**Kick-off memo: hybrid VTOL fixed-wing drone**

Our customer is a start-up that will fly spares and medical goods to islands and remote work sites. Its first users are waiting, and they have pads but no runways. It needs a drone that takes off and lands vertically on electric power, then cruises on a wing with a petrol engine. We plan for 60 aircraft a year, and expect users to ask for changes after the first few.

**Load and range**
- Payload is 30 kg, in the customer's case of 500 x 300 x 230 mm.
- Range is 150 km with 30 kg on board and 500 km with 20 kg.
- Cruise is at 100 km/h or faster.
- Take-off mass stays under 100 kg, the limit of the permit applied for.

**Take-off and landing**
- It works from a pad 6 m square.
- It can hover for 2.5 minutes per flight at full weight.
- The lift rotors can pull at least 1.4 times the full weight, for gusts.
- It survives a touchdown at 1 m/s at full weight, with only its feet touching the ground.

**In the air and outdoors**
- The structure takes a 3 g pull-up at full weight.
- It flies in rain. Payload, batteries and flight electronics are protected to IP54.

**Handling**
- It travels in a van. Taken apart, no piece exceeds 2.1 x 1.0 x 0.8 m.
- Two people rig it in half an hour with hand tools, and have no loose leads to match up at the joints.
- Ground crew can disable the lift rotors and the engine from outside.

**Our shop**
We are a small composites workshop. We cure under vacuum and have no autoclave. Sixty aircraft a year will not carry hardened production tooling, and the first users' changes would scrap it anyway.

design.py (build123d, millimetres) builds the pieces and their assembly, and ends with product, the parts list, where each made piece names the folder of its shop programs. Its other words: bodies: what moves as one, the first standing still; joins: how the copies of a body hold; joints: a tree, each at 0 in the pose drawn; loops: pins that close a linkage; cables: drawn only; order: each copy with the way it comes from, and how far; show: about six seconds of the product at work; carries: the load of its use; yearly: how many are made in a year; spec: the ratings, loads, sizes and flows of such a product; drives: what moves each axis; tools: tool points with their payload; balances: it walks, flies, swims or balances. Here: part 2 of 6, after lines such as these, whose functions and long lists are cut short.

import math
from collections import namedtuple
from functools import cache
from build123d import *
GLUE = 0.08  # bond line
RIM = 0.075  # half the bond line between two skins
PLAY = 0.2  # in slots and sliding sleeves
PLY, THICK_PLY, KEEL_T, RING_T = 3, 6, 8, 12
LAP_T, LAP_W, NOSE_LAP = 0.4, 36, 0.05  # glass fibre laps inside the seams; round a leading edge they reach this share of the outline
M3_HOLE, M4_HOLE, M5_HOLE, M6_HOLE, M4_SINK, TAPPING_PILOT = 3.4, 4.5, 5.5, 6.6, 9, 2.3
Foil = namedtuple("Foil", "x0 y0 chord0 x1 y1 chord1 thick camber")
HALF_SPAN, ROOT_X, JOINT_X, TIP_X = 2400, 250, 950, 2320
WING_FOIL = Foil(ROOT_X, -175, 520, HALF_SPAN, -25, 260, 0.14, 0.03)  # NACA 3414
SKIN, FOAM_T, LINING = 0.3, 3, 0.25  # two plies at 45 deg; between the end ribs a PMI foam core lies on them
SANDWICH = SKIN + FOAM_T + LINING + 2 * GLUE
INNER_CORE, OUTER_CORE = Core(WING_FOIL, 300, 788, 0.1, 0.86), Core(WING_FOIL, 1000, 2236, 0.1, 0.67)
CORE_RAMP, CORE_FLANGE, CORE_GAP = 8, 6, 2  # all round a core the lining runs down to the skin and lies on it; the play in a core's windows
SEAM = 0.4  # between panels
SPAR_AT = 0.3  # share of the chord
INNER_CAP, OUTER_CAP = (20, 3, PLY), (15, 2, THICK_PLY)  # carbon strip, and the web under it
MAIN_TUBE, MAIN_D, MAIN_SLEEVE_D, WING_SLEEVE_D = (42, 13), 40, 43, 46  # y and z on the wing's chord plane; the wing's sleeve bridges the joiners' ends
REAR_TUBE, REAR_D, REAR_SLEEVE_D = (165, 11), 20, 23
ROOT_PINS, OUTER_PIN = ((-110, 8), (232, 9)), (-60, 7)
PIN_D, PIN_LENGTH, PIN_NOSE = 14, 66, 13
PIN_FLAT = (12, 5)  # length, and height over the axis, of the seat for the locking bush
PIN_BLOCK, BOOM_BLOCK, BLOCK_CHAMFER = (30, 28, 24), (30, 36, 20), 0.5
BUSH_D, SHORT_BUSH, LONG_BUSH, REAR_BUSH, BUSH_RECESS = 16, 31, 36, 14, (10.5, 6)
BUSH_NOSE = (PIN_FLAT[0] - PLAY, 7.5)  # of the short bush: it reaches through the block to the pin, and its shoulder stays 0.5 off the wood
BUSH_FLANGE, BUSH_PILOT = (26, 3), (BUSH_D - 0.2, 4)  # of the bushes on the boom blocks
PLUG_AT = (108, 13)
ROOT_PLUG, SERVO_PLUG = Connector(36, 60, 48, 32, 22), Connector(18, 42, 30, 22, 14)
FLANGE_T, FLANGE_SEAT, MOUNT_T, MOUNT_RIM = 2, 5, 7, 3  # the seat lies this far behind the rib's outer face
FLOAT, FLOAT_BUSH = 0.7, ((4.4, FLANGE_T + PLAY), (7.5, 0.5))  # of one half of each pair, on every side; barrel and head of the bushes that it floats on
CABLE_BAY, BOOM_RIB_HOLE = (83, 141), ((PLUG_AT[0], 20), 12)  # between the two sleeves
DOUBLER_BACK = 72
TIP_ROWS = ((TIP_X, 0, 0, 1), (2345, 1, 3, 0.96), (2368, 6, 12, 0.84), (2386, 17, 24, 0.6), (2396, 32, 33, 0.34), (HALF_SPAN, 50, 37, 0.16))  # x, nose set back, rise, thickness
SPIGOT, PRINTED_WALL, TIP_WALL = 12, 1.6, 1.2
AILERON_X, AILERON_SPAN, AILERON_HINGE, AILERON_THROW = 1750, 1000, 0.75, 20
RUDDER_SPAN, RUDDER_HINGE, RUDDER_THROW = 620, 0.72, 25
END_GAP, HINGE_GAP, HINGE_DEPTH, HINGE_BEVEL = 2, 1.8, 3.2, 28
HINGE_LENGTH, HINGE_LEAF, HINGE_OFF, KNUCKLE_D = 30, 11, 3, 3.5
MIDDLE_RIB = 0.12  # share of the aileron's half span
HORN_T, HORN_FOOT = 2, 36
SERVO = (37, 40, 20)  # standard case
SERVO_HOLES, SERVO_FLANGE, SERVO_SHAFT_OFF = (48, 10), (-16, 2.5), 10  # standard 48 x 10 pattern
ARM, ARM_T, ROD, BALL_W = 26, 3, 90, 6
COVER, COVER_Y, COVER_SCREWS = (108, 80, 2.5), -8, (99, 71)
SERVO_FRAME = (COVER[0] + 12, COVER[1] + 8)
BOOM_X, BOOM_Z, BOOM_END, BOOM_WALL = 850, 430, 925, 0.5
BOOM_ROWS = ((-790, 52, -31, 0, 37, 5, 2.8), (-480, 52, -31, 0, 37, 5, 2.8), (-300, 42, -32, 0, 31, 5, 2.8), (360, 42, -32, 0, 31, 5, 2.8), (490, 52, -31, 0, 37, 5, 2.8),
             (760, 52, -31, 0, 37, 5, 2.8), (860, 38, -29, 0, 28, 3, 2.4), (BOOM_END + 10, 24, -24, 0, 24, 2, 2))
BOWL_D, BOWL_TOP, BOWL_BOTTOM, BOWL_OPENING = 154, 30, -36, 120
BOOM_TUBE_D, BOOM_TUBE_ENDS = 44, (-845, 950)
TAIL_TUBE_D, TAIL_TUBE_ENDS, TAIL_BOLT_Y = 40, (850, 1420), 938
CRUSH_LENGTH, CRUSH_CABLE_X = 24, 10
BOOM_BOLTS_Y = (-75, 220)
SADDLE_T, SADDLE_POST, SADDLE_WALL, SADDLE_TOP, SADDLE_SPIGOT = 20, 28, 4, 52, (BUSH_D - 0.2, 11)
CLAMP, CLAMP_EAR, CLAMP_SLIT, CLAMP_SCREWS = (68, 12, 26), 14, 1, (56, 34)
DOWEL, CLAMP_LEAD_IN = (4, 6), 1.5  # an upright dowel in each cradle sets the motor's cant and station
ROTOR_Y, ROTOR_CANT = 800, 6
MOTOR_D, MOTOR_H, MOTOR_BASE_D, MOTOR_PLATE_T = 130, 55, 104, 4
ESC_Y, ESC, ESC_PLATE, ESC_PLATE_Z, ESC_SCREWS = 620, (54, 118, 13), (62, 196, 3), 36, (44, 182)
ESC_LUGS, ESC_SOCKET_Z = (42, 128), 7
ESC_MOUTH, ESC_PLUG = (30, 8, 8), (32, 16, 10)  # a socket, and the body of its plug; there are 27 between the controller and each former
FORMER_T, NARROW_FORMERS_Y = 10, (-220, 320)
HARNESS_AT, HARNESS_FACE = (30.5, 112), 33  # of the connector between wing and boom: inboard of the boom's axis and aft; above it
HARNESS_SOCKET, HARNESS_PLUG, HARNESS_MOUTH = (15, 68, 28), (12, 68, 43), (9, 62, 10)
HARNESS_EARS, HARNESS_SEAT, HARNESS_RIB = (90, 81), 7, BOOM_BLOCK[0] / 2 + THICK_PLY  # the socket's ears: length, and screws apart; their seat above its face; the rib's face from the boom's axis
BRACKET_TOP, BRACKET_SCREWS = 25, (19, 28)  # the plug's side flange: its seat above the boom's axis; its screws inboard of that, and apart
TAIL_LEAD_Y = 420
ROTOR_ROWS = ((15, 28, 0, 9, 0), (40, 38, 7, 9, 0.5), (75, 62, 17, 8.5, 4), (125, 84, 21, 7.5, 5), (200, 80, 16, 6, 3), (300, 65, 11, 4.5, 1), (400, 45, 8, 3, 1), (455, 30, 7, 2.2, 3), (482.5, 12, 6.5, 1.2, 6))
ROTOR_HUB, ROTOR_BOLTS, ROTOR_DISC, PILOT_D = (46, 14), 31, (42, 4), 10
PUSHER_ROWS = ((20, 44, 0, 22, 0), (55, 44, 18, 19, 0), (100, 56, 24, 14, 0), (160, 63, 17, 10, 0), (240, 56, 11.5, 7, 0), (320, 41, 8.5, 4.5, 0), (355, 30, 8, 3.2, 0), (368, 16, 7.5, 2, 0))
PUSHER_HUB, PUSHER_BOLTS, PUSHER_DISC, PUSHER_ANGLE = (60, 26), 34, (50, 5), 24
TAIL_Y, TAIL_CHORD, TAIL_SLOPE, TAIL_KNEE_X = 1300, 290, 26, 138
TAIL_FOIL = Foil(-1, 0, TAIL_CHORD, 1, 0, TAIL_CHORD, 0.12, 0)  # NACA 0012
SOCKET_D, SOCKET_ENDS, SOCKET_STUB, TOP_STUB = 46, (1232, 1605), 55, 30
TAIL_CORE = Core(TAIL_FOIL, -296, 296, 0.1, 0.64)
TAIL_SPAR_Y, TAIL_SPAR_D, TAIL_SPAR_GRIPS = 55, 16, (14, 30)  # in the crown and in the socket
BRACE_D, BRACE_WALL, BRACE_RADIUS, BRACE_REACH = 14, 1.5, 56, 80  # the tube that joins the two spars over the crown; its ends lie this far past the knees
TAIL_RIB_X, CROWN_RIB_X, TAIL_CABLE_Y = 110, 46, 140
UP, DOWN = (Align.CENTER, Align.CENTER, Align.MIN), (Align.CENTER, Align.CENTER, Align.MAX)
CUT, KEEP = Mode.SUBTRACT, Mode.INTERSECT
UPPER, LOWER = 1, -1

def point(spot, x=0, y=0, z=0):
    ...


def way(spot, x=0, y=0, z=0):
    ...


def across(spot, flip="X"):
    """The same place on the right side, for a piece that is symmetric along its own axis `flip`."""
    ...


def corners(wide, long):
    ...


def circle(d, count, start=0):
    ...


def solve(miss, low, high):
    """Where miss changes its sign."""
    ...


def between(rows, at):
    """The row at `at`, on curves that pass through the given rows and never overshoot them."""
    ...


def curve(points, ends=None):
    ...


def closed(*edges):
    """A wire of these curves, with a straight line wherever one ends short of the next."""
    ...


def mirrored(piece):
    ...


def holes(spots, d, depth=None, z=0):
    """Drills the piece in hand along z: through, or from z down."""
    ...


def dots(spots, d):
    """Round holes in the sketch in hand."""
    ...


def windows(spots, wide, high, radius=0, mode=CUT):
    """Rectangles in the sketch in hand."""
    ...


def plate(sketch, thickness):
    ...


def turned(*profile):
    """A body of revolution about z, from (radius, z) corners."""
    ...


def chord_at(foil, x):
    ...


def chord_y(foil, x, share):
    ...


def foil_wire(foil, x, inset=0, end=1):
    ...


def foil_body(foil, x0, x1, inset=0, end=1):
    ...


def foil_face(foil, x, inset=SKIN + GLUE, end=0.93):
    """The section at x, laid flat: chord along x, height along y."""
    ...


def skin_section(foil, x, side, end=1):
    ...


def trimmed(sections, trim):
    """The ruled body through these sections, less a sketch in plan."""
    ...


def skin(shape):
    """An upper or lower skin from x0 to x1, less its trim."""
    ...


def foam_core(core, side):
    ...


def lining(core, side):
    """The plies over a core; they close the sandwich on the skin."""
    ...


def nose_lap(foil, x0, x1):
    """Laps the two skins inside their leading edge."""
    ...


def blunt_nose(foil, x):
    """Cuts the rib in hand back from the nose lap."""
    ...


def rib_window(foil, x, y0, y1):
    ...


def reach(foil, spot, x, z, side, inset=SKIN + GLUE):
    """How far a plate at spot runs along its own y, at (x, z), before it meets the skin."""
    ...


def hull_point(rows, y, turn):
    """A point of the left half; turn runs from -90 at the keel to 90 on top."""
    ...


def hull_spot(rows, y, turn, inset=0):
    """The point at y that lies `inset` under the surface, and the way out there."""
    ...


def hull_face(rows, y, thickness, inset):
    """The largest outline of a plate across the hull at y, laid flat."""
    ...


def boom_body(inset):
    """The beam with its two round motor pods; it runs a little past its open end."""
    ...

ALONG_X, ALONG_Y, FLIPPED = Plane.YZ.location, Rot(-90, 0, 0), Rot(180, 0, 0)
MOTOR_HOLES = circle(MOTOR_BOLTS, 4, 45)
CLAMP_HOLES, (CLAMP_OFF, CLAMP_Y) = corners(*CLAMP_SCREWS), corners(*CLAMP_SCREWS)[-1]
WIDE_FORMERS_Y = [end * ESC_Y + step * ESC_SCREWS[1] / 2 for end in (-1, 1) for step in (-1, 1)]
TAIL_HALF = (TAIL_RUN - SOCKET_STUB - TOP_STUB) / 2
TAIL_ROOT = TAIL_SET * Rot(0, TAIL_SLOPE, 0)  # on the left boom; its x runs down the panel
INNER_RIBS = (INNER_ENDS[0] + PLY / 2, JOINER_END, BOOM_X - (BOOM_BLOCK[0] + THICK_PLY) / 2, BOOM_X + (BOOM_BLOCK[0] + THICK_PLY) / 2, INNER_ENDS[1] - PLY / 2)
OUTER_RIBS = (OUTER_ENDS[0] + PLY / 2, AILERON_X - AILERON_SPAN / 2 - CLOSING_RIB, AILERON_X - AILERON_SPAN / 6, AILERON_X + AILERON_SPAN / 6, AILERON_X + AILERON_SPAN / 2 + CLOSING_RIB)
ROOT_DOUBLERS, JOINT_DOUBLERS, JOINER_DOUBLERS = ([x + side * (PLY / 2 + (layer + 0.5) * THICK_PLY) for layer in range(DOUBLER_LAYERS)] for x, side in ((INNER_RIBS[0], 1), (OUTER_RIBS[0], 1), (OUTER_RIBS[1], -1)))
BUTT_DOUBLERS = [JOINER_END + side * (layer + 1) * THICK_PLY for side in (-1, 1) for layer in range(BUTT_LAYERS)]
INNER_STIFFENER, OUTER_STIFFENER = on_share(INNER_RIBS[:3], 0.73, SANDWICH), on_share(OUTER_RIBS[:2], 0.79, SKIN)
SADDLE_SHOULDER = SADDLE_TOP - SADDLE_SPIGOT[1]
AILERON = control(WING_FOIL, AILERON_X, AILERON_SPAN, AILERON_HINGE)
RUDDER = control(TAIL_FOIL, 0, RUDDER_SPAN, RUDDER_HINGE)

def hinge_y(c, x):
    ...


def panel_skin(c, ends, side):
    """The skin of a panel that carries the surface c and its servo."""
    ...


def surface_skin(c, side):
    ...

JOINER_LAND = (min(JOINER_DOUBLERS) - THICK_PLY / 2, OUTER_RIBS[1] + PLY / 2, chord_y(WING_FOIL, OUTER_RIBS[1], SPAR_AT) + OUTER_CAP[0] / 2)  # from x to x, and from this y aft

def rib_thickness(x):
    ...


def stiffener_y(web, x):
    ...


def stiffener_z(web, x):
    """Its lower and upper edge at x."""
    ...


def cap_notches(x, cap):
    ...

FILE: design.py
def flange_window(connector, at=PLUG_AT, mode=CUT):
    """Room for a connector's flange in the sketch in hand."""
    with Locations(at):
        SlotOverall(connector.flange + 2 * (FLOAT + PLAY), connector.d + 2 * (FLOAT + PLAY), mode=mode)


def rib_face(x):
    """The wing's inside at x: between the linings where there is a core, and else between the skins."""
    core = next((core for core in (INNER_CORE, OUTER_CORE) if core.x0 < x < core.x1), None)
    if not core:
        return foil_face(WING_FOIL, x)
    x0, x1, front = JOINER_LAND
    land = Rectangle(DOUBLER_BACK - front, 60, mode=Mode.PRIVATE)
    with BuildSketch() as outline:
        if x0 <= x <= x1:
            add(foil_face(WING_FOIL, x))
            with Locations((chord_y(WING_FOIL, x, core.back) + CORE_RAMP + CORE_FLANGE + CORE_GAP, 0)):
                Rectangle(500, 120, align=(Align.MAX, Align.CENTER), mode=CUT)
            add(foil_face(WING_FOIL, x) & Pos((front + DOUBLER_BACK) / 2, -30) * land)
        add(foil_face(WING_FOIL, x, SANDWICH + GLUE, INNER_CORE.back))
    return outline.sketch


def wing_rib(x, cap=None, bays=(), bores=(), cut_at=None, connector=None):
    """cap: notched for the spar and the nose lap; bays: windows, from y to y; bores: (place, diameter); cut_at: where it ends, if short of the trailing edge."""
    thick = rib_thickness(x)
    inside = rib_face(x + thick / 2)
    with BuildSketch() as outline:
        add(inside)
        if cap:
            cap_notches(x, cap)
            windows([(chord_y(WING_FOIL, x, SPAR_AT), MAIN_TUBE[1] + 30 - GLUE)], cap[2] + PLAY, 60)
            blunt_nose(WING_FOIL, x)
        for web in (INNER_STIFFENER, OUTER_STIFFENER):
            if x in web.ribs[1:-1]:
                windows([(stiffener_y(web, x), sum(stiffener_z(web, x)) / 2 + 30 - GLUE)], PLY + 2 * PLAY, 60)
        if cut_at:
            windows([(cut_at + 100, 0)], 200, 100)
        for bay in bays:
            add(rib_window(WING_FOIL, x, *bay), mode=CUT)
        for at, d in bores:
            dots([at], d + 2 * GLUE)
        if connector:
            flange_window(connector)
    return plate(outline, thick)


def doubler(layers, cap, bore):
    """One layer of a stack that hands the main tube's load to the spar's web."""
    x = max(layers) + THICK_PLY / 2
    front, inside = chord_y(WING_FOIL, x, SPAR_AT) + cap[2] / 2 + GLUE / 2, rib_face(x)
    with BuildSketch() as outline:
        add(inside)
        windows([((front + DOUBLER_BACK) / 2, 0)], DOUBLER_BACK - front, 120, mode=KEEP)
        cap_notches(x, cap)
        dots([MAIN_TUBE], bore + 2 * GLUE)
    return plate(outline, THICK_PLY)


def make_root_doubler():
    return doubler(ROOT_DOUBLERS, INNER_CAP, WING_SLEEVE_D)


def make_butt_doubler():
    return doubler(BUTT_DOUBLERS, INNER_CAP, WING_SLEEVE_D)


def make_joint_doubler():
    return doubler(JOINT_DOUBLERS, OUTER_CAP, MAIN_D)


def make_joiner_doubler():
    return doubler(JOINER_DOUBLERS, OUTER_CAP, MAIN_D)


def bay(x, front, back):
    return chord_y(WING_FOIL, x, front), chord_y(WING_FOIL, x, back)


SLEEVE_BORES, POD_BORES = (((MAIN_TUBE, d), (REAR_TUBE, REAR_SLEEVE_D)) for d in (WING_SLEEVE_D, MAIN_SLEEVE_D))
JOINER_BORES = ((MAIN_TUBE, MAIN_D), (REAR_TUBE, REAR_D))
ROOT_BORES, JOINT_BORES = tuple((at, PIN_D) for at in ROOT_PINS), ((OUTER_PIN, PIN_D),)


def make_root_rib():
    return wing_rib(INNER_RIBS[0], bores=SLEEVE_BORES + ROOT_BORES, connector=ROOT_PLUG)


def make_inner_rib():
    x = INNER_RIBS[1]
    return wing_rib(x, INNER_CAP, (bay(x, 0.07, 0.17), CABLE_BAY), SLEEVE_BORES)


def make_inboard_boom_rib():
    return wing_rib(INNER_RIBS[2], INNER_CAP, bores=(*SLEEVE_BORES, BOOM_RIB_HOLE))


def make_outboard_boom_rib():
    return wing_rib(INNER_RIBS[3], INNER_CAP, bores=(*SLEEVE_BORES, BOOM_RIB_HOLE))


def make_inner_joint_rib():
    return wing_rib(INNER_RIBS[4], bores=SLEEVE_BORES + JOINT_BORES, connector=SERVO_PLUG)


def make_outer_joint_rib():
    return wing_rib(OUTER_RIBS[0], bores=JOINER_BORES + JOINT_BORES, connector=SERVO_PLUG)


def make_joiner_rib():
    x = OUTER_RIBS[1]
    return wing_rib(x, OUTER_CAP, (bay(x, 0.07, 0.17), bay(x, 0.5, 0.58)), JOINER_BORES)


def short_rib(x):
    return wing_rib(x, OUTER_CAP, (bay(x, 0.08, 0.17), bay(x, 0.35, 0.58)), cut_at=hinge_y(AILERON, x) - HINGE_OFF - PLY - GLUE)


def make_inboard_servo_rib():
    return short_rib(OUTER_RIBS[2])


def make_outboard_servo_rib():
    return short_rib(OUTER_RIBS[3])


def make_tip_rib():
    x = OUTER_RIBS[4]
    return wing_rib(x, bays=(bay(x, 0.38, 0.57),))


def tip_section(x, inset):
    """The tip thins, rounds off at the nose and turns up at the back."""
    back, rise, thin = between(TIP_ROWS, x)
    nose, chord = chord_at(WING_FOIL, x)
    foil = Foil(x, nose + back, chord - back, x + 1, nose + back, chord - back, WING_FOIL.thick * thin, WING_FOIL.camber * thin)
    lift = Pos(0, foil.y0, 0.25 * rise) * Rot(math.degrees(0.75 * rise / foil.chord0), 0, 0) * Pos(0, -foil.y0, 0)
    return foil_wire(foil, x, inset, 0.88 if inset else 1).moved(lift)


@cache
def make_left_wing_tip():
    with BuildPart() as part:
        add(Solid.make_loft([tip_section(x, 0) for x in (TIP_X, 2332, 2345, 2357, 2368, 2378, 2386, 2392, 2396, HALF_SPAN)]))
        add(foil_body(WING_FOIL, TIP_X - SPIGOT, TIP_X + 2, SKIN + GLUE, 0.93))
        add(foil_body(WING_FOIL, TIP_X - SPIGOT - 1, TIP_X + 5, SKIN + TIP_WALL, 0.85), mode=CUT)
        add(Solid.make_loft([tip_section(x, TIP_WALL + 0.4) for x in (TIP_X + 4, 2338, 2352, 2366, 2378)]), mode=CUT)
    return part.part


def make_right_wing_tip():
    return mirrored(make_left_wing_tip())


def make_pin_block():
    """Holds a wing pin; the upright hole takes the locking bush, or the glue."""
    with BuildPart() as part:
        Box(*PIN_BLOCK)
        Cylinder(PIN_D / 2, 2 * PIN_BLOCK[0], rotation=(0, 90, 0), mode=CUT)
        holes([(0, 0)], PIN_FLAT[0], PIN_BLOCK[2] / 2, PIN_BLOCK[2] / 2)
    return part.part


def make_boom_block():
    """Aluminium, bonded between the two boom ribs: the boom's screw clamps only metal."""
    with BuildPart() as part:
        Box(*BOOM_BLOCK)
        holes([(0, 0)], BUSH_D)
        chamfer(part.edges().filter_by(GeomType.CIRCLE), BLOCK_CHAMFER)
    return part.part


PIN_CENTRE = 2  # depth of the centre hole
PIN_PROFILE = ((0, PIN_CENTRE), (PIN_CENTRE * math.tan(math.radians(30)), 0), (PIN_D / 2 - 1.1, 0), (PIN_D / 2 - 0.06, 2), (PIN_D / 2 - 0.06, PIN_LENGTH - 0.5), (PIN_D / 2 - 0.56, PIN_LENGTH), (0, PIN_LENGTH))


def make_wing_pin():
    with BuildPart() as part:
        add(turned(*PIN_PROFILE))
        with Locations((0, 0, PIN_NOSE)):
            Cylinder(3, 2 * PIN_D, rotation=(90, 0, 0), mode=CUT)
        with Locations((0, PIN_FLAT[1], PIN_NOSE)):
            Box(PIN_D, PIN_D, PIN_FLAT[0], align=(Align.CENTER, Align.MIN, Align.CENTER), mode=CUT)
    return part.part


def bush_profile(length, flanged=False):
    r, recess, floor = BUSH_D / 2 - 0.05, BUSH_RECESS[0] / 2, length - BUSH_RECESS[1]
    (d, under), flange, over = BUSH_PILOT if flanged else BUSH_NOSE, BUSH_FLANGE[0] / 2, BUSH_PILOT[1] + BUSH_FLANGE[1]
    foot = ((d / 2 - 0.5, 0), (d / 2, 0.5), (d / 2, under), *(((flange, under), (flange, over), (r, over)) if flanged else ((r, under),)))
    return (M6_HOLE / 2, 0), *foot, (r, length - 1), (r - 1, length), (recess, length), (recess, floor), (M6_HOLE / 2, floor)


def make_short_bush():
    """The wing's screw draws it down on the pin's flat, metal on metal; its nose keys the pin in the block."""
    with BuildPart() as part:
        add(turned(*bush_profile(SHORT_BUSH)))
    return part.part


def make_long_bush():
    """The boom's screw clamps the aluminium block between this flange and the saddle's shoulder; pilot and spigot stay apart."""
    with BuildPart() as part:
        add(turned(*bush_profile(LONG_BUSH, True)))
    return part.part


def make_rear_bush():
    with BuildPart() as part:
        add(turned(*bush_profile(REAR_BUSH, True)))
    return part.part


# ---------------------------------------------------------------- control surfaces

def hinge_web_spot(c):
    return c.hinge * Pos(0, -HINGE_OFF - PLY / 2, 0) * Rot(90, 0, 0)


def surface_spar_spot(c):
    return c.hinge * Rot(HINGE_BEVEL, 0, 0) * Pos(0, HINGE_OFF + PLY / 2, 0) * Rot(90, 0, 0)


def span_web(c, spot, half):
    """A strip along the hinge line that fills the height between the skins."""
    along = lambda end: (c.x + end * half - point(spot, y=-10).X) / way(spot, x=1).X
    height = lambda x, side: side * min(side * reach(c.foil, spot, x, z, side) for z in (-PLY / 2, PLY / 2))
    with BuildSketch() as outline:
        Polygon(*[(along(end), height(along(end), side)) for end, side in ((-1, LOWER), (1, LOWER), (1, UPPER), (-1, UPPER))], align=None)
    return plate(outline, PLY)


def surface_rib_x(c, end):
    return c.x + end * (c.span - PLY) / 2


def surface_rib(c, end):
    """The wedge that closes an end of the surface, behind its spar."""
    x, spar = surface_rib_x(c, end), Plane(surface_spar_spot(c)).offset(-PLY / 2 - GLUE)
    face_y = lambda z: spar.origin.Y - (spar.z_dir.X * (x - spar.origin.X) + spar.z_dir.Z * (z - spar.origin.Z)) / spar.z_dir.Y
    with BuildSketch() as outline:
        add(foil_face(c.foil, x + PLY / 2))
        Polygon((-300, -40), (face_y(-40), -40), (face_y(60), 60), (-300, 60), align=None, mode=CUT)
    return plate(outline, PLY)


def horn(c):
    """Bonded behind the surface's spar; its arm reaches down through the lower skin."""
    upright = c.hinge * Rot(90, 0, 0)
    at = lambda y, side, inset=SKIN + GLUE: (y, reach(c.foil, upright, 0, -y, side, inset))
    spar_y = lambda z: (HINGE_OFF + PLY + GLUE / 2) / math.cos(math.radians(HINGE_BEVEL)) - z * math.tan(math.radians(HINGE_BEVEL))
    top, bottom = (solve(lambda y: y - spar_y(at(y, side)[1]), 0, 40) for side in (UPPER, LOWER))
    heel, (y, z) = HORN_FOOT + 12, c.horn
    with BuildSketch() as outline:
        Polygon(at(top, UPPER), at(bottom, LOWER), at(bottom, LOWER, -1), (y - 2.6, z + 4.3), (y + 1.5, z - 4.8), at(HORN_FOOT, LOWER, -1), at(HORN_FOOT, LOWER), at(heel, LOWER), at(heel, UPPER), align=None)
        with Locations(c.horn):
            Circle(5.1)
        dots([c.horn], 3.1)
    return plate(outline, HORN_T)


def make_aileron_web():
    return span_web(AILERON, hinge_web_spot(AILERON), AILERON_SPAN / 2 + END_GAP - 2 * GLUE)


def make_aileron_spar():
    return span_web(AILERON, surface_spar_spot(AILERON), AILERON_SPAN / 2)


def make_aileron_root_rib():
    return surface_rib(AILERON, -1)


def make_aileron_middle_rib():
    return surface_rib(AILERON, MIDDLE_RIB)


def make_aileron_tip_rib():
    return surface_rib(AILERON, 1)


def make_aileron_horn():
    return horn(AILERON)


def make_ruddervator_web():
    return span_web(RUDDER, hinge_web_spot(RUDDER), RUDDER_SPAN / 2 + END_GAP - GLUE)


def make_ruddervator_spar():
    return span_web(RUDDER, surface_spar_spot(RUDDER), RUDDER_SPAN / 2)


def make_ruddervator_rib():
    return surface_rib(RUDDER, 1)


def make_ruddervator_horn():
    return horn(RUDDER)


def servo_frame(c):
    """Bonded inside the lower skin, round the servo's cover."""
    with BuildPart() as part:
        with BuildSketch(Plane.XY.offset(-4)):
            RectangleRounded(*SERVO_FRAME, 8)
        extrude(amount=COVER[2] + 6.5)
        with Locations(*corners(*COVER_SCREWS)):
            Cylinder(3.8, 12, align=UP)
        add(foil_body(c.foil, c.x - 80, c.x + 80, SKIN + GLUE, 0.93).moved(c.cover.inverse()), mode=KEEP)
        with BuildSketch(Plane.XY.offset(COVER[2])):
            RectangleRounded(COVER[0] + 0.6, COVER[1] + 0.6, 6.3)
        extrude(amount=-10, mode=CUT)
        with BuildSketch():
            RectangleRounded(COVER[0] - 16, COVER[1] - 16, 4)
        extrude(amount=20, mode=CUT)
        holes(corners(*COVER_SCREWS), TAPPING_PILOT)
    return part.part


@cache
def make_left_servo_frame():
    return servo_frame(AILERON)


def make_right_servo_frame():
    return mirrored(make_left_servo_frame())


def make_tail_servo_frame():
    return servo_frame(RUDDER)


SERVO_SCREWS = [(y - SERVO_SHAFT_OFF, z) for y, z in corners(*SERVO_HOLES)]
SERVO_SOCKET = (-38, SERVO[1] / 2 - SERVO_SHAFT_OFF, 0)  # keyed, in the end of the case


def make_servo_cover():
    lug = (10, 7.4, SERVO[2])
    with BuildPart() as part:
        with BuildSketch():
            RectangleRounded(COVER[0], COVER[1], 6)
            dots(corners(*COVER_SCREWS), 3.2)
            windows([(-0.5, -COVER_Y)], 6, 44, 2.5)
        extrude(amount=COVER[2])
        with Locations(*[(SERVO_FLANGE[0] - lug[0] / 2, y - COVER_Y, COVER[2]) for y, _ in SERVO_SCREWS[::2]]):
            Box(*lug, align=UP)
        with BuildSketch(Plane.YZ.offset(SERVO_FLANGE[0])):
            with Locations(*[(y - COVER_Y, z + COVER[2] + SERVO[2] / 2) for y, z in SERVO_SCREWS]):
                Circle(TAPPING_PILOT / 2)
        extrude(amount=-lug[0], mode=CUT)
    return part.part


def make_servo_case():
    top = -6
    with BuildPart() as part:
        with BuildSketch(Plane.YZ.offset(top)):
            windows([(-SERVO_SHAFT_OFF, 0)], *SERVO[1:], 2, Mode.ADD)
        extrude(amount=-SERVO[0])
        with BuildSketch(Plane.YZ.offset(SERVO_FLANGE[0])):
            windows([(-SERVO_SHAFT_OFF, 0)], SERVO_HOLES[0] + 6.6, SERVO[2] - 1, 2, Mode.ADD)
            dots(SERVO_SCREWS, M3_HOLE)
        extrude(amount=SERVO_FLANGE[1])
        with BuildSketch(Plane.YZ.offset(top)):
            Circle(6.5)
        extrude(amount=1.5)
        with BuildSketch(Plane.YZ):
            Circle(3.04)
        extrude(amount=-16, mode=CUT)
        with Locations(SERVO_SOCKET):
            Box(6, 3, 9, mode=CUT)
    return part.part


def lever(shaft_from, shaft_to):
    """An arm with an M3 hole, on a shaft of 6 along x."""
    with BuildPart() as part:
        with BuildSketch(Plane.YZ.offset(HORN_T / 2)):
            Circle(6)
            Polygon((-6, 0), (-4, -ARM), (4, -ARM), (6, 0), align=None)
            with Locations((0, -ARM)):
                Circle(4)
            dots([(0, -ARM)], 3)
        extrude(amount=-ARM_T)
        with BuildSketch(Plane.YZ.offset(shaft_from)):
            Circle(3)
        extrude(amount=shaft_to - shaft_from)
    return part.part


def make_servo_arm():
    return lever(-15.9, 2.5)


def hinge_leaf(side):
    """side -1: the fixed leaf with the outer knuckles and the pin; 1: the leaf with the middle knuckle."""
    third = HINGE_LENGTH / 3
    with BuildPart() as part:
        with Locations((0, side * (HINGE_OFF - 0.5), 0)):
            Box(HINGE_LENGTH, 1, HINGE_LEAF, align=DOWN)
        for x in (-third, third) if side < 0 else (0,):
            with Locations((x, 0, 0)):
                Cylinder(KNUCKLE_D / 2, third - 0.2 * (side > 0), rotation=(0, 90, 0))
            with Locations((x, side * 2, 0)):
                Box(third - 0.2 * (side > 0), 2, 1, align=DOWN)
        Cylinder(0.75 if side < 0 else 0.79, HINGE_LENGTH, rotation=(0, 90, 0), mode=Mode.ADD if side < 0 else CUT)
    return part.part


LINK_LENGTH, LINK_THREAD = 21, 11


def make_ball_link():
    with BuildPart() as part:
        Cylinder(5, 4, rotation=(0, 90, 0))
        with BuildSketch(Plane.XZ.offset(-4)):
            Circle(2.8)
        extrude(amount=4 - LINK_LENGTH)
        Sphere(3.54, rotation=(0, 90, 0), mode=CUT)
        with BuildSketch(Plane.XZ.offset(-LINK_LENGTH)):
            Circle(1.5)
        extrude(amount=LINK_THREAD, mode=CUT)
    return part.part


def make_link_ball():
    with BuildPart() as part:
        Sphere(3.5, rotation=(0, 90, 0))
        Box(5, 8, 8, mode=KEEP)
        Cylinder(2.3, BALL_W, rotation=(0, 90, 0))
        Cylinder(1.53, 8, rotation=(0, 90, 0), mode=CUT)
    return part.part


# ---------------------------------------------------------------- tail

TAIL_ENDS = (SEAM / 2 - TAIL_HALF, TAIL_HALF - SEAM / 2)


def make_tail_upper_skin():
    return skin(panel_skin(RUDDER, TAIL_ENDS, UPPER))


def make_tail_lower_skin():
    return skin(panel_skin(RUDDER, TAIL_ENDS, LOWER))


def make_ruddervator_upper_skin():
    return skin(surface_skin(RUDDER, UPPER))


def make_ruddervator_lower_skin():
    return skin(surface_skin(RUDDER, LOWER))


def make_tail_upper_core():
    return foam_core(TAIL_CORE, UPPER)


def make_tail_lower_core():
    return foam_core(TAIL_CORE, LOWER)


def make_tail_upper_lining():
    return lining(TAIL_CORE, UPPER)


def make_tail_lower_lining():
    return lining(TAIL_CORE, LOWER)


def tail_rib_sketch(rim=None, inset=SKIN, bore=TAIL_SPAR_D):
    with BuildSketch() as outline:
        add(foil_face(TAIL_FOIL, 0, inset + GLUE, 0.93 if inset == SKIN else RUDDER_HINGE))
        dots([(TAIL_SPAR_Y, 0)], bore + 2 * GLUE)
        if rim:
            with BuildSketch(mode=CUT):
                add(foil_face(TAIL_FOIL, 0, SKIN + rim, 0.85))
                windows([(TAIL_SPAR_Y, 0)], TAIL_SPAR_D + 4 * rim, 60)
        else:
            add(rib_window(TAIL_FOIL, 0, TAIL_SPAR_Y + 22, TAIL_CABLE_Y + 25), mode=CUT)
    return outline


def make_tail_end_rib():
    return plate(tail_rib_sketch(), PLY)


def make_tail_rib():
    with BuildSketch() as outline:
        add(tail_rib_sketch(inset=SANDWICH).sketch)
        windows([(hinge_y(RUDDER, 0) - HINGE_OFF - PLY - GLUE + 100, 0)], 200, 100)
        blunt_nose(TAIL_FOIL, 0)
    return plate(outline, PLY)


def make_tail_nose_lap():
    return nose_lap(TAIL_FOIL, -RUDDER_SPAN / 2, RUDDER_SPAN / 2)


def tail_spigot(depth):
    """Plugs into a tail panel that lies on +x and takes its spar; it reaches `depth` back into its own piece."""
    with BuildPart() as part:
        extrude(Plane.YZ.offset(-depth) * tail_rib_sketch(PRINTED_WALL).sketch, depth + SPIGOT, dir=(1, 0, 0))
    return part.part


CROWN_KNEE = Pos(TAIL_KNEE_X, 0, 0) * Rot(0, TAIL_SLOPE, 0)  # its x runs down the left panel
CROWN_MOUTH = CROWN_KNEE * Pos(TOP_STUB, 0, 0)


def crown_skin(side, end=1):
    """The tail's flat top, with a stub of each panel."""
    mitre = TAIL_FOIL._replace(thick=TAIL_FOIL.thick / math.cos(math.radians(TAIL_SLOPE / 2)))
    ends = [(CROWN_KNEE * Rot(0, -TAIL_SLOPE / 2, 0), mitre), (CROWN_MOUTH, TAIL_FOIL)]
    spots = [(across(spot), foil) for spot, foil in reversed(ends)] + ends
    return trimmed([skin_section(foil, 0, side, end).moved(spot) for spot, foil in spots], None)


def make_crown_upper_skin():
    return crown_skin(UPPER)


def make_crown_lower_skin():
    return crown_skin(LOWER)


def make_crown_nose_lap():
    return nose_lap(TAIL_FOIL, RING_T - TAIL_KNEE_X, TAIL_KNEE_X - RING_T)


def make_crown_rib():
    """The brace drops into its slot."""
    rib = tail_rib_sketch(bore=BRACE_D)
    with BuildSketch() as outline:
        add(rib.sketch)
        windows([(TAIL_SPAR_Y, 20)], BRACE_D + 2 * GLUE, 40)
        blunt_nose(TAIL_FOIL, 0)
    return plate(outline, PLY)


def make_crown_joint_rib():
    """Half of it lies in the crown, and half in a panel."""
    return plate(tail_rib_sketch(), RING_T)


BRACE_END = CROWN_KNEE * Pos(BRACE_REACH, 0, 0)


def make_crown_brace():
    """Bonded into both spars, it carries their bending over the top."""
    x, _, z = BRACE_END.position
    with BuildPart() as part:
        with BuildLine(Plane.XZ) as path:
            FilletPolyline((x, z), (TAIL_KNEE_X, 0), (-TAIL_KNEE_X, 0), (-x, z), radius=BRACE_RADIUS)
        with BuildSketch(Plane(BRACE_END * ALONG_X)):
            Circle(BRACE_D / 2)
            Circle(BRACE_D / 2 - BRACE_WALL, mode=CUT)
        sweep(path=path.line)
    return part.part


@cache
def make_left_tail_socket():
    """Bonded on the tail tube; it takes the panel's spar and skins."""
    r, (front, back), bore_end = SOCKET_D / 2, SOCKET_ENDS, TAIL_TUBE_ENDS[1]
    bore, taper = TAIL_TUBE_D / 2 + GLUE, back - 125
    mouth = TAIL_ROOT * Pos(-SOCKET_STUB, 0, 0) * Rot(0, 180, 0)
    spigot = tail_spigot(SOCKET_STUB - 10)
    with BuildPart() as part:
        add(foil_body(TAIL_FOIL, -SOCKET_STUB, 0).moved(TAIL_ROOT))
        add(foil_body(TAIL_FOIL, -SOCKET_STUB - 1, -2, PRINTED_WALL, 0.9).moved(TAIL_ROOT), mode=CUT)
        add(spigot.moved(mouth))
        with BuildSketch():
            with BuildLine():
                Polyline((r, taper), (r, front + 25), (r - 1.2, front), (0, front), (0, back), (3, back))
                TangentArc((r, taper), (3, back), tangent=(0, 1))
            make_face()
        revolve(axis=Axis.Y)
        add(turned((0, front), (bore + 0.6, front), (bore, front + 1), (bore, bore_end), (bore - 1, bore_end), (bore - 1, taper + 20), (5, back - 25), (0, back - 25)).moved(ALONG_Y), mode=CUT)
        with BuildSketch(TAIL_ROOT * Pos(-r + 10, TAIL_CABLE_Y, 0) * ALONG_X):
            SlotOverall(26, 10)
        extrude(amount=-14, mode=CUT)
    return part.part


def make_right_tail_socket():
    return mirrored(make_left_tail_socket())


# ---------------------------------------------------------------- booms and rotors

def boom_trim():
    """Openings in the upper shell: motors, controllers, wing saddles and the two places for the harness plug (either may face inboard)."""
    with BuildSketch() as trim:
        with Locations((0, -ROTOR_Y), (0, ROTOR_Y)):
            Circle(BOWL_OPENING / 2)
        windows([(0, -ESC_Y), (0, ESC_Y)], ESC_PLATE[0] + 1.2, ESC_PLATE[1] + 1.2, 6.6, Mode.ADD)
        with Locations(*[(0, y) for y in BOOM_BOLTS_Y]):
            Circle(math.hypot(SADDLE_T, SADDLE_POST) / 2 + 1.5)
        inner, outer = BRACKET_SCREWS[0] - 5.5, HARNESS_AT[0] + HARNESS_PLUG[0] / 2 + 1.5
        windows([(side * (inner + outer) / 2, HARNESS_AT[1]) for side in (-1, 1)], outer - inner, HARNESS_PLUG[1] + 14, 6, Mode.ADD)
    return trim.sketch


BOOM_SCREWS = [(y, hull_point(BOOM_ROWS, y, -90).Z) for y in (*WIDE_FORMERS_Y, *NARROW_FORMERS_Y)]
BOOM_DRAINS = [(end * ROTOR_Y, BOWL_BOTTOM) for end in (-1, 1)]  # under each motor


@cache
def boom_shell():
    with BuildPart() as part:
        add(boom_body(0))
        add(boom_body(BOOM_WALL), mode=CUT)
    return part.part


def boom_half(side):
    with BuildPart() as part:
        add(boom_shell())
        with Locations((0, BOOM_END - 1000, side * (50 + RIM))):
            Box(200, 2000, 100, mode=KEEP)
    return part.part


def make_boom_upper_shell():
    half, trim = boom_half(UPPER), boom_trim()
    with BuildPart() as part:
        add(half)
        extrude(trim, 60, dir=(0, 0, 1), mode=CUT)
    return part.part


def make_boom_lower_shell():
    half = boom_half(LOWER)
    with BuildPart() as part:
        add(half)
        holes([(0, y) for y, _ in BOOM_SCREWS + BOOM_DRAINS], M3_HOLE)
    return part.part


def make_boom_lap():
    """Bonded inside the upper shell's edge between the narrow formers; the lower shell closes on it."""
    (front, back), turns = NARROW_FORMERS_Y, (-12, -6, 0, 6, 12)
    outside, inside = ([hull_spot(BOOM_ROWS, 0, turn, BOOM_WALL + GLUE + inset)[0] for turn in turns] for inset in (0, LAP_T))
    with BuildPart() as part:
        with BuildSketch(Plane.XZ):
            Polygon(*[(p.X, p.Z) for p in outside + inside[::-1]], align=None)
        extrude(amount=(back - front) / 2 - FORMER_T, both=True)
    return part.part


BRACKET_HOLES = [(-BRACKET_SCREWS[0], end * BRACKET_SCREWS[1] / 2) for end in (-1, 1)]
EAR_HOLES, INSERT_HOLE = [(0, end * HARNESS_EARS[1] / 2) for end in (-1, 1)], (4, 6.5)


def make_plug_bracket():
    """Bonded on the boom's tube; the harness plug lies on its flat side, and is screwed to its top through the shell's opening."""
    wide = HARNESS_AT[0] - HARNESS_PLUG[0] / 2
    with BuildPart() as part:
        with BuildSketch(Plane.XZ):
            with Locations((-wide, 0)):
                Rectangle(wide, BRACKET_TOP, align=(Align.MIN, Align.MIN))
            Circle(BOOM_TUBE_D / 2 + GLUE, mode=CUT)
        extrude(amount=HARNESS_PLUG[1] / 2, both=True)
        holes(BRACKET_HOLES, *INSERT_HOLE, BRACKET_TOP)
    return part.part


def make_harness_plug():
    """The boom's half of the connector that closes as the boom is drawn up on its spigots; its face is at z = 0."""
    wide, long, deep = HARNESS_MOUTH
    with BuildPart() as part:
        with BuildSketch():
            RectangleRounded(*HARNESS_PLUG[:2], 1)
        extrude(amount=-HARNESS_PLUG[2])
        with BuildSketch():
            RectangleRounded(wide - 2 * PLAY, long - 2 * PLAY, 2)
        extrude(amount=deep)
        chamfer(part.edges().group_by(Axis.Z)[-1], 1)
        with BuildSketch(Plane((HARNESS_AT[0], 0, BRACKET_TOP - HARNESS_FACE))):
            windows([(-BRACKET_SCREWS[0] - 2, 0)], 13, BRACKET_SCREWS[1] + 10, 1, Mode.ADD)
            dots(BRACKET_HOLES, M3_HOLE)
        extrude(amount=FLANGE_T)
    return part.part

def make_harness_mount():
    """Bonded on the inboard boom rib; the socket is screwed up to its two posts from below."""
    back, gap = HARNESS_AT[0] - HARNESS_RIB - GLUE, FLOAT + 0.1
    with BuildPart() as part:
        with Locations((back, 0, HARNESS_SEAT)):
            Box(back + HARNESS_SOCKET[0] / 2, HARNESS_EARS[0] + 2, MOUNT_T + 1, align=(Align.MAX, Align.CENTER, Align.MIN))
            Box(MOUNT_RIM + 2, HARNESS_SOCKET[1] + 4 * MOUNT_RIM, HARNESS_SOCKET[2] - HARNESS_SEAT, align=(Align.MAX, Align.CENTER, Align.MIN))
        Box(HARNESS_SOCKET[0] + 2 * gap, HARNESS_SOCKET[1] + 2 * gap, 100, mode=CUT)
        holes(EAR_HOLES, *INSERT_HOLE, HARNESS_SEAT + INSERT_HOLE[1])
    return part.part


def make_harness_socket():
    """It floats on the bushes in its two ears, and comes out downward through the skin."""
    wide, long, deep = HARNESS_MOUTH
    with BuildPart() as part:
        with BuildSketch(Plane.XY.offset(SEAM)):
            RectangleRounded(*HARNESS_SOCKET[:2], 2)
        extrude(amount=HARNESS_SOCKET[2])
        with BuildSketch(Plane.XY.offset(HARNESS_SEAT)):
            RectangleRounded(HARNESS_SOCKET[0], HARNESS_EARS[0], 2)
            dots(EAR_HOLES, FLOAT_BUSH[0][0] + 2 * FLOAT)
        extrude(amount=-FLANGE_T)
        with BuildSketch():
            RectangleRounded(wide, long, 2)
        extrude(amount=deep + 0.5, mode=CUT)
    return part.part


def boom_former(y, seat):
    """Bonded on the tube; it carries the shells and, with a seat, one end of a controller's plate. The seat is open above, so that the leads lie in it."""
    half, bottom = hull_point(BOOM_ROWS, y, 0).X, hull_point(BOOM_ROWS, y, -90).Z + BOOM_WALL + GLUE
    inner, outer = BOOM_TUBE_D / 2 + 2.5, half - 4.5
    with BuildPart() as part:
        with BuildSketch(Plane.XZ):
            add(hull_face(BOOM_ROWS, y, FORMER_T, BOOM_WALL + GLUE))
            if seat:
                windows([(0, ESC_PLATE_Z - 5)], ESC_PLATE[0] - 4, 10, mode=Mode.ADD)
                windows([(0, ESC_PLATE_Z + 5)], 2 * half, 10)
                windows([(0, ESC_PLATE_Z)], ESC_PLUG[0] + 1, 2 * (ESC_PLATE_Z - inner), 2)
            Circle(BOOM_TUBE_D / 2 + GLUE, mode=CUT)
            windows([(side * (inner + outer) / 2, 4) for side in (-1, 1)], outer - inner, 32, 6)
        extrude(amount=FORMER_T / 2, both=True)
        holes([(0, 0)], 4, 8, bottom + 6)
        if seat:
            holes([(side * ESC_SCREWS[0] / 2, 0) for side in (-1, 1)], 4, 8, ESC_PLATE_Z)
    return part.part


def make_wide_former():
    return boom_former(WIDE_FORMERS_Y[0], True)


def make_narrow_former():
    return boom_former(NARROW_FORMERS_Y[0], False)


def clamp_half(outline, screw_hole):
    with BuildPart() as part:
        extrude(outline.sketch, CLAMP[1] / 2, dir=(0, 0, 1), both=True)
        with Locations((-CLAMP_OFF, 0), (CLAMP_OFF, 0)):
            Cylinder(screw_hole / 2, 100, rotation=(90, 0, 0), mode=CUT)
    return part.part


def cradle_sketch():
    wide, _, high = CLAMP
    with BuildSketch() as outline:
        windows([(0, (high + CLAMP_SLIT / 2) / 2)], wide, high - CLAMP_SLIT / 2, 1, Mode.ADD)
        Circle(BOOM_TUBE_D / 2, mode=CUT)
        chamfer([v for v in outline.vertices() if v.Y < CLAMP_SLIT and abs(v.X) < BOOM_TUBE_D / 2], CLAMP_LEAD_IN)
    return outline


DOWEL_SPOT = Rot(0, 0, ROTOR_CANT) * ALONG_Y * Pos(0, 0, CLAMP[2] - DOWEL[1] - 0.1)  # its tip, in the cradle


def make_motor_cradle():
    half = clamp_half(cradle_sketch(), 4)
    with BuildPart() as part:
        add(half)
        with Locations(DOWEL_SPOT):
            Cylinder(DOWEL[0] / 2, 2 * DOWEL[1], align=UP, mode=CUT)
    return part.part


def cap_sketch():
    r = BOOM_TUBE_D / 2
    with BuildSketch() as outline:
        Circle(r + 3.5)
        windows([(0, 20 - CLAMP_SLIT / 2)], 100, 40)
        windows([(0, -(CLAMP_EAR + CLAMP_SLIT / 2) / 2)], CLAMP[0], CLAMP_EAR - CLAMP_SLIT / 2, 1, Mode.ADD)
        fillet([v for v in outline.vertices() if abs(v.Y + CLAMP_EAR) < 0.01 and abs(v.X) < r + 3], 3.5)
        Circle(r, mode=CUT)
    return outline


def make_clamp_cap():
    return clamp_half(cap_sketch(), M4_HOLE)


def saddle_sketch():
    with BuildSketch() as outline:
        Circle(BOOM_TUBE_D / 2 + SADDLE_WALL)
        windows([(0, SADDLE_TOP / 2)], SADDLE_POST, SADDLE_TOP, mode=Mode.ADD)
        fillet([v for v in outline.vertices() if 1 < v.Y < SADDLE_TOP - 1], 5.5)
        Circle(BOOM_TUBE_D / 2 + 0.05, mode=CUT)
    return outline


def make_wing_saddle():
    """A ring bonded on the boom's tube; its shoulder bears on the wing's block, which its tapped spigot enters."""
    ring_outline, spigot, shoulder = saddle_sketch(), SADDLE_SPIGOT[0] / 2, SADDLE_SHOULDER
    with BuildPart() as part:
        extrude(ring_outline.sketch, SADDLE_T / 2, dir=(0, 0, 1), both=True)
        add(turned((spigot, shoulder), (20, shoulder), (20, SADDLE_TOP), (spigot - 0.5, SADDLE_TOP), (spigot, SADDLE_TOP - 0.5)).moved(ALONG_Y), mode=CUT)
        with BuildSketch(Plane.XZ):
            Circle(3)
        extrude(amount=-SADDLE_TOP, mode=CUT)
    return part.part


def make_motor_plate():
    with BuildSketch() as outline:
        Circle(MOTOR_BASE_D / 2)
        dots(MOTOR_HOLES, M5_HOLE)
        dots([(0, 0)], 36)
        dots(circle(72, 4), 20)
    with BuildPart() as part:
        extrude(outline.sketch, MOTOR_PLATE_T / 2, both=True)
        with Locations(*[(x, y, MOTOR_PLATE_T / 2) for x, y in CLAMP_HOLES]):
            CounterSinkHole(M4_HOLE / 2, M4_SINK / 2, MOTOR_PLATE_T, 90)
    return part.part


ESC_LUG_HOLES = [(end * ESC_LUGS[0] / 2, end * ESC_LUGS[1] / 2) for end in (-1, 1)]
ESC_SOCKETS = [Rot(0, 0, turn) * Pos(0, ESC[1] / 2, -ESC_SOCKET_Z) for turn in (180, 0)]  # y runs out of each


def make_controller_plate():
    """Lid and heat sink of a speed controller."""
    with BuildSketch() as outline:
        RectangleRounded(*ESC_PLATE[:2], 6)
        dots(corners(*ESC_SCREWS), M3_HOLE)
        dots(ESC_LUG_HOLES, 3)
    return plate(outline, ESC_PLATE[2])


def controller_nose(play):
    """The shape of a controller's socket, from y = 0 in; one edge is bevelled as a key."""
    wide, deep, high = ESC_MOUTH
    with BuildPart() as part:
        Box(wide - 2 * play, deep - play, high - 2 * play, align=(Align.CENTER, Align.MAX, Align.CENTER))
        chamfer(part.edges().filter_by(Axis.Y).group_by(Axis.Z)[-1].sort_by(Axis.X)[-1], 2)
    return part.part


def make_speed_controller():
    """With a keyed socket in each end: supply and signal in one, the phases in the other."""
    mouth = controller_nose(0)
    with BuildPart() as part:
        with BuildSketch():
            RectangleRounded(*ESC[:2], 4)
        extrude(amount=-ESC[2])
        add([mouth.moved(spot) for spot in ESC_SOCKETS], mode=CUT)
        with BuildSketch():
            windows([(x, y - math.copysign(5, y)) for x, y in ESC_LUG_HOLES], 9, 19, 4, Mode.ADD)
            dots(ESC_LUG_HOLES, M3_HOLE)
        extrude(amount=-2)
    return part.part


def make_controller_plug():
    """It is pushed home before the controller drops in."""
    nose = controller_nose(PLAY / 2)
    with BuildPart() as part:
        Box(*ESC_PLUG, align=(Align.CENTER, Align.MIN, Align.CENTER))
        fillet(part.edges().filter_by(Axis.Y), 1)
        add(nose)
    return part.part


TEETH, POLES, STATOR_Z, STATOR_R = 36, 42, (18, 39), (38, 43, 57.5)
FLUX_RING_R, FLUX_RING_Z, SHAFT_HUB = (61, 63.5), (17, 40), (40, 8)  # the iron behind the magnets; diameter and thickness of the hub that carries rotor and bell


def make_motor_base():
    with BuildPart() as part:
        add(turned((16, 0), (MOTOR_BASE_D / 2, 0), (MOTOR_BASE_D / 2, 10), (20, 10), (20, 25), (STATOR_R[0], 25), (STATOR_R[0], 30), (20, 30), (20, 44), (16, 44), (16, 35), (13, 35), (13, 11), (16, 11)))
        holes(circle(72, 4), 22, 10, 10)
        holes(circle(58, 8), 12, 6, 30.5)
        holes(MOTOR_HOLES, 5, 10, 10)
    return part.part


def make_motor_stator():
    inner, yoke, tip = STATOR_R
    with BuildPart() as part:
        with BuildSketch(Plane.XY.offset(STATOR_Z[0])):
            Circle(yoke)
            Circle(inner, mode=CUT)
            with PolarLocations((yoke + tip - 1) / 2, TEETH):
                Rectangle(tip - yoke + 1, 3.6)
        extrude(amount=STATOR_Z[1] - STATOR_Z[0])
    return part.part


def make_motor_winding():
    (low, high), (_, yoke, tip) = STATOR_Z, STATOR_R
    with BuildPart() as part:
        for z0, z1 in ((low - 5, low), (high, high + 5)):
            add(turned((yoke, z0), (tip - 2, z0), (tip - 2, z1), (yoke, z1)))
        with BuildSketch(Plane.XY.offset(low)):
            with PolarLocations((yoke + tip - 1) / 2, TEETH, 180 / TEETH):
                Rectangle(tip - yoke - 3, 3.6)
        extrude(amount=high - low)
    return part.part


def make_motor_shaft():
    """Hardened, and in one piece with the rotor's hub and pilot."""
    hub, under = SHAFT_HUB[0] / 2, MOTOR_H - SHAFT_HUB[1]
    with BuildPart() as part:
        add(turned((0, 0.5), (9.5, 0.5), (9.5, 2), (7.5, 2), (7.5, 44), (9.5, 44), (9.5, under), (hub, under), (hub, MOTOR_H), (PILOT_D / 2, MOTOR_H), (PILOT_D / 2, MOTOR_H + 16), (0, MOTOR_H + 16)))
        holes(circle(ROTOR_BOLTS, 4, 45), 4, SHAFT_HUB[1], MOTOR_H)
    return part.part


def make_motor_bell():
    r, hub, (bore, seat), top = MOTOR_D / 2, SHAFT_HUB[0] / 2, FLUX_RING_R, FLUX_RING_Z[1]
    with BuildPart() as part:
        add(turned((hub, 45), (24, 45), (28, 47), (bore, 46), (bore, top), (seat, top), (seat, 12), (r, 12), (r, 46), (r - 4, 50), (26, 53), (23, MOTOR_H), (hub, MOTOR_H)))
        holes(circle(86, 8), 22, 12, MOTOR_H)
    return part.part


def make_motor_flux_ring():
    (bore, seat), (low, high) = FLUX_RING_R, FLUX_RING_Z
    with BuildPart() as part:
        add(turned((bore, low), (seat, low), (seat, high), (bore, high)))
    return part.part


def make_motor_magnets():
    r = FLUX_RING_R[0]
    with BuildPart() as part:
        with BuildSketch(Plane.XY.offset(STATOR_Z[0])):
            Circle(r)
            Circle(STATOR_R[2] + 0.6, mode=CUT)
            with PolarLocations(r - 3, POLES):
                Rectangle(5, 1.6, mode=CUT)
        extrude(amount=STATOR_Z[1] - STATOR_Z[0])
    return part.part


def make_bearing_outer_ring():
    with BuildPart() as part:
        add(turned((13.4, 0), (16, 0), (16, 9), (13.4, 9), (13.4, 6.5), (14.2, 5.3), (14.2, 3.7), (13.4, 2.5)))
    return part.part


def make_bearing_inner_ring():
    with BuildPart() as part:
        add(turned((7.5, 0), (10.2, 0), (10.2, 2.8), (11.8, 2.1), (13.3, 2.7), (14.15, 3.8), (14.15, 5.2), (13.3, 6.3), (11.8, 6.9), (10.2, 6.2), (10.2, 9), (7.5, 9)))
    return part.part


def blade_section(rows, r, hand, middle):
    chord, angle, thick, rise = between(rows, r)
    shares = [(1 - math.cos(k * math.pi / 12)) for k in range(7)]
    arch = lambda s: 0.1 * chord * s * (1 - s) * min(angle / 6, 1)
    half = lambda s: thick * (1.25 * math.sqrt(s) * (1 - s) + 0.06 * s)
    back, face = ([Vector(0, hand * chord * (0.42 - s), arch(s) + side * half(s)) for s in shares] for side in (UPPER, LOWER))
    return closed(curve(back[::-1] + face[1:])).moved(Pos(r, 0, middle + rise) * Rot(hand * angle, 0, 0))


def propeller(rows, hub, bolts, bolt_hole, hand):
    """Two blades that pull toward +z; hand 1 turns anticlockwise seen from there."""
    root, tip = rows[0][0], rows[-1][0]
    blade = Solid.make_loft([blade_section(rows, root + (tip - root) * k / 24, hand, hub[1] / 2) for k in range(25)])
    with BuildPart() as part:
        Cylinder(hub[0] / 2, hub[1], align=UP)
        add([blade, blade.moved(Rot(0, 0, 180))])
        holes([(0, 0)], PILOT_D + 0.05)
        holes(bolts, bolt_hole)
    return part.part


ROTOR_HOLES, PUSHER_HOLES = circle(ROTOR_BOLTS, 4, 45), circle(PUSHER_BOLTS, 6)


def make_anticlockwise_rotor():
    return propeller(ROTOR_ROWS, ROTOR_HUB, ROTOR_HOLES, M4_HOLE, 1)


def make_clockwise_rotor():
    return propeller(ROTOR_ROWS, ROTOR_HUB, ROTOR_HOLES, M4_HOLE, -1)


def make_pusher_propeller():
    return propeller(PUSHER_ROWS, PUSHER_HUB, PUSHER_HOLES, M5_HOLE, 1)


def disc_profile(disc):
    r, t, bore = disc[0] / 2, disc[1], PILOT_D / 2 + 0.1
    return (bore, 0), (r, 0), (r, t - 1), (r - 1, t), (bore, t)


def make_rotor_disc():
    with BuildPart() as part:
        add(turned(*disc_profile(ROTOR_DISC)))
        holes(ROTOR_HOLES, M4_HOLE)
    return part.part


def make_pusher_disc():
    with BuildPart() as part:
        add(turned(*disc_profile(PUSHER_DISC)))
        holes(PUSHER_HOLES, M5_HOLE)
    return part.part


def tube_profile(d, bore, start, end):
    """Both ends are chamfered, inside and out."""
    r, inner, lead_in = d / 2, bore / 2, min(1, (d - bore) / 6)
    return (inner + lead_in, start), (r - lead_in, start), (r, start + lead_in), (r, end - lead_in), (r - lead_in, end), (inner + lead_in, end), (inner, end - lead_in), (inner, start + lead_in)


def tube(d, bore, length):
    """Roll-wrapped carbon tube, centred on its origin."""
    with BuildPart() as part:
        add(turned(*tube_profile(d, bore, -length / 2, length / 2)))
    return part.part


def boom_tube(d, bore, ends, lead_hole):
    with BuildPart() as part:
        add(turned(*tube_profile(d, bore, *ends)).moved(ALONG_Y))
        holes([(0, TAIL_BOLT_Y)], 5.1)
        if lead_hole:
            holes([(0, end * ROTOR_Y + step * CLAMP_Y) for end in (-1, 1) for step in (-1, 1)], DOWEL[0] + 0.1, d / 2, d / 2)
            with BuildSketch():
                with Locations((0, TAIL_LEAD_Y)):
                    SlotOverall(18, 7, rotation=90)
            extrude(amount=d, mode=CUT)
    return part.part


def make_boom_tube():
    return boom_tube(BOOM_TUBE_D, TAIL_TUBE_D + PLAY, BOOM_TUBE_ENDS, True)


def make_tail_tube():
    return boom_tube(TAIL_TUBE_D, TAIL_TUBE_D - 3, TAIL_TUBE_ENDS, False)


def make_crush_block():
    """Bonded in the tail tube, so that the bolt clamps through solid material; the servo's lead passes on either side."""
    with BuildPart() as part:
        Cylinder((TAIL_TUBE_D - 3) / 2 - GLUE, CRUSH_LENGTH)
        chamfer(part.edges().filter_by(GeomType.CIRCLE), 1)
        holes([(-CRUSH_CABLE_X, 0), (CRUSH_CABLE_X, 0)], 8)
        Cylinder(M5_HOLE / 2, TAIL_TUBE_D, rotation=(90, 0, 0), mode=CUT)
    return part.part


def keyed_mouth(mouth):
    """The hollow that takes a plug, from z = 0 down."""
    with BuildPart() as part:
        add(turned((0, -13), (mouth / 2, -13), (mouth / 2, -1), (mouth / 2 + 0.6, 0), (0, 0)))
        with Locations((0, mouth / 2, 0)):
            Box(2.4, 2.4, 13, align=DOWN)
    return part.part


def socket(d, mouth, length):
    """The female half of a keyed round connector; its face is at z = 0 and its body lies below."""
    hollow = keyed_mouth(mouth)
    with BuildPart() as part:
        Cylinder(d / 2, length, align=DOWN)
        add(hollow, mode=CUT)
    return part.part


def plug(d, mouth, length, gap):
    """The male half, in the socket's coordinates."""
    with BuildPart() as part:
        add(turned((0, -12), (mouth / 2 - 0.8, -12), (mouth / 2 - 0.1, -11), (mouth / 2 - 0.1, gap), (d / 2, gap), (d / 2, gap + length), (0, gap + length)))
        with Locations((0, mouth / 2, -5)):
            Box(2, 2, 10)
    return part.part


def flange_holes(connector):
    return [(end * connector.screws / 2, 0) for end in (-1, 1)]


def flanged(half, connector, z, hole):
    with BuildPart() as part:
        add(half)
        with BuildSketch(Plane.XY.offset(z)):
            SlotOverall(connector.flange, connector.d)
            dots(flange_holes(connector), hole)
            Circle(connector.d / 2 - 0.5, mode=CUT)
        extrude(amount=FLANGE_T)
    return part.part


def panel_socket(connector):
    """Screwed to its mount from the rib's outer side."""
    return flanged(socket(connector.d, connector.d - 6, connector.socket), connector._replace(d=connector.d - PLAY), -FLANGE_SEAT, M3_HOLE)


def panel_plug(connector):
    """It floats on two bushes, so that the joiners alone place the wing."""
    return flanged(plug(connector.d, connector.d - 6, connector.plug, SEAM), connector._replace(d=connector.d - PLAY), SEAM + FLANGE_SEAT - FLANGE_T, FLOAT_BUSH[0][0] + 2 * FLOAT)


def make_float_bush():
    (d, length), (head, high) = FLOAT_BUSH
    with BuildPart() as part:
        add(turned((1.6, 0), (d / 2, 0), (d / 2, length), (head / 2, length), (head / 2, length + high), (1.6, length + high)))
    return part.part


def connector_mount(connector):
    """Bonded behind a rib's window; z = 0 is the rib's outer face."""
    room = 2 * (FLOAT + PLAY)
    with BuildPart() as part:
        with BuildSketch(Plane.XY.offset(-PLY - GLUE)):
            SlotOverall(connector.flange + room + 2 * MOUNT_RIM, connector.d + room + 2 * MOUNT_RIM)
            Circle(connector.d / 2 + FLOAT + 0.1, mode=CUT)
        extrude(amount=-MOUNT_T)
        with BuildSketch():
            flange_window(connector, (0, 0), Mode.ADD)
        extrude(amount=-FLANGE_SEAT, mode=CUT)
        holes(flange_holes(connector), INSERT_HOLE[0])
    return part.part


def make_root_mount():
    return connector_mount(ROOT_PLUG)


def make_aileron_mount():
    return connector_mount(SERVO_PLUG)
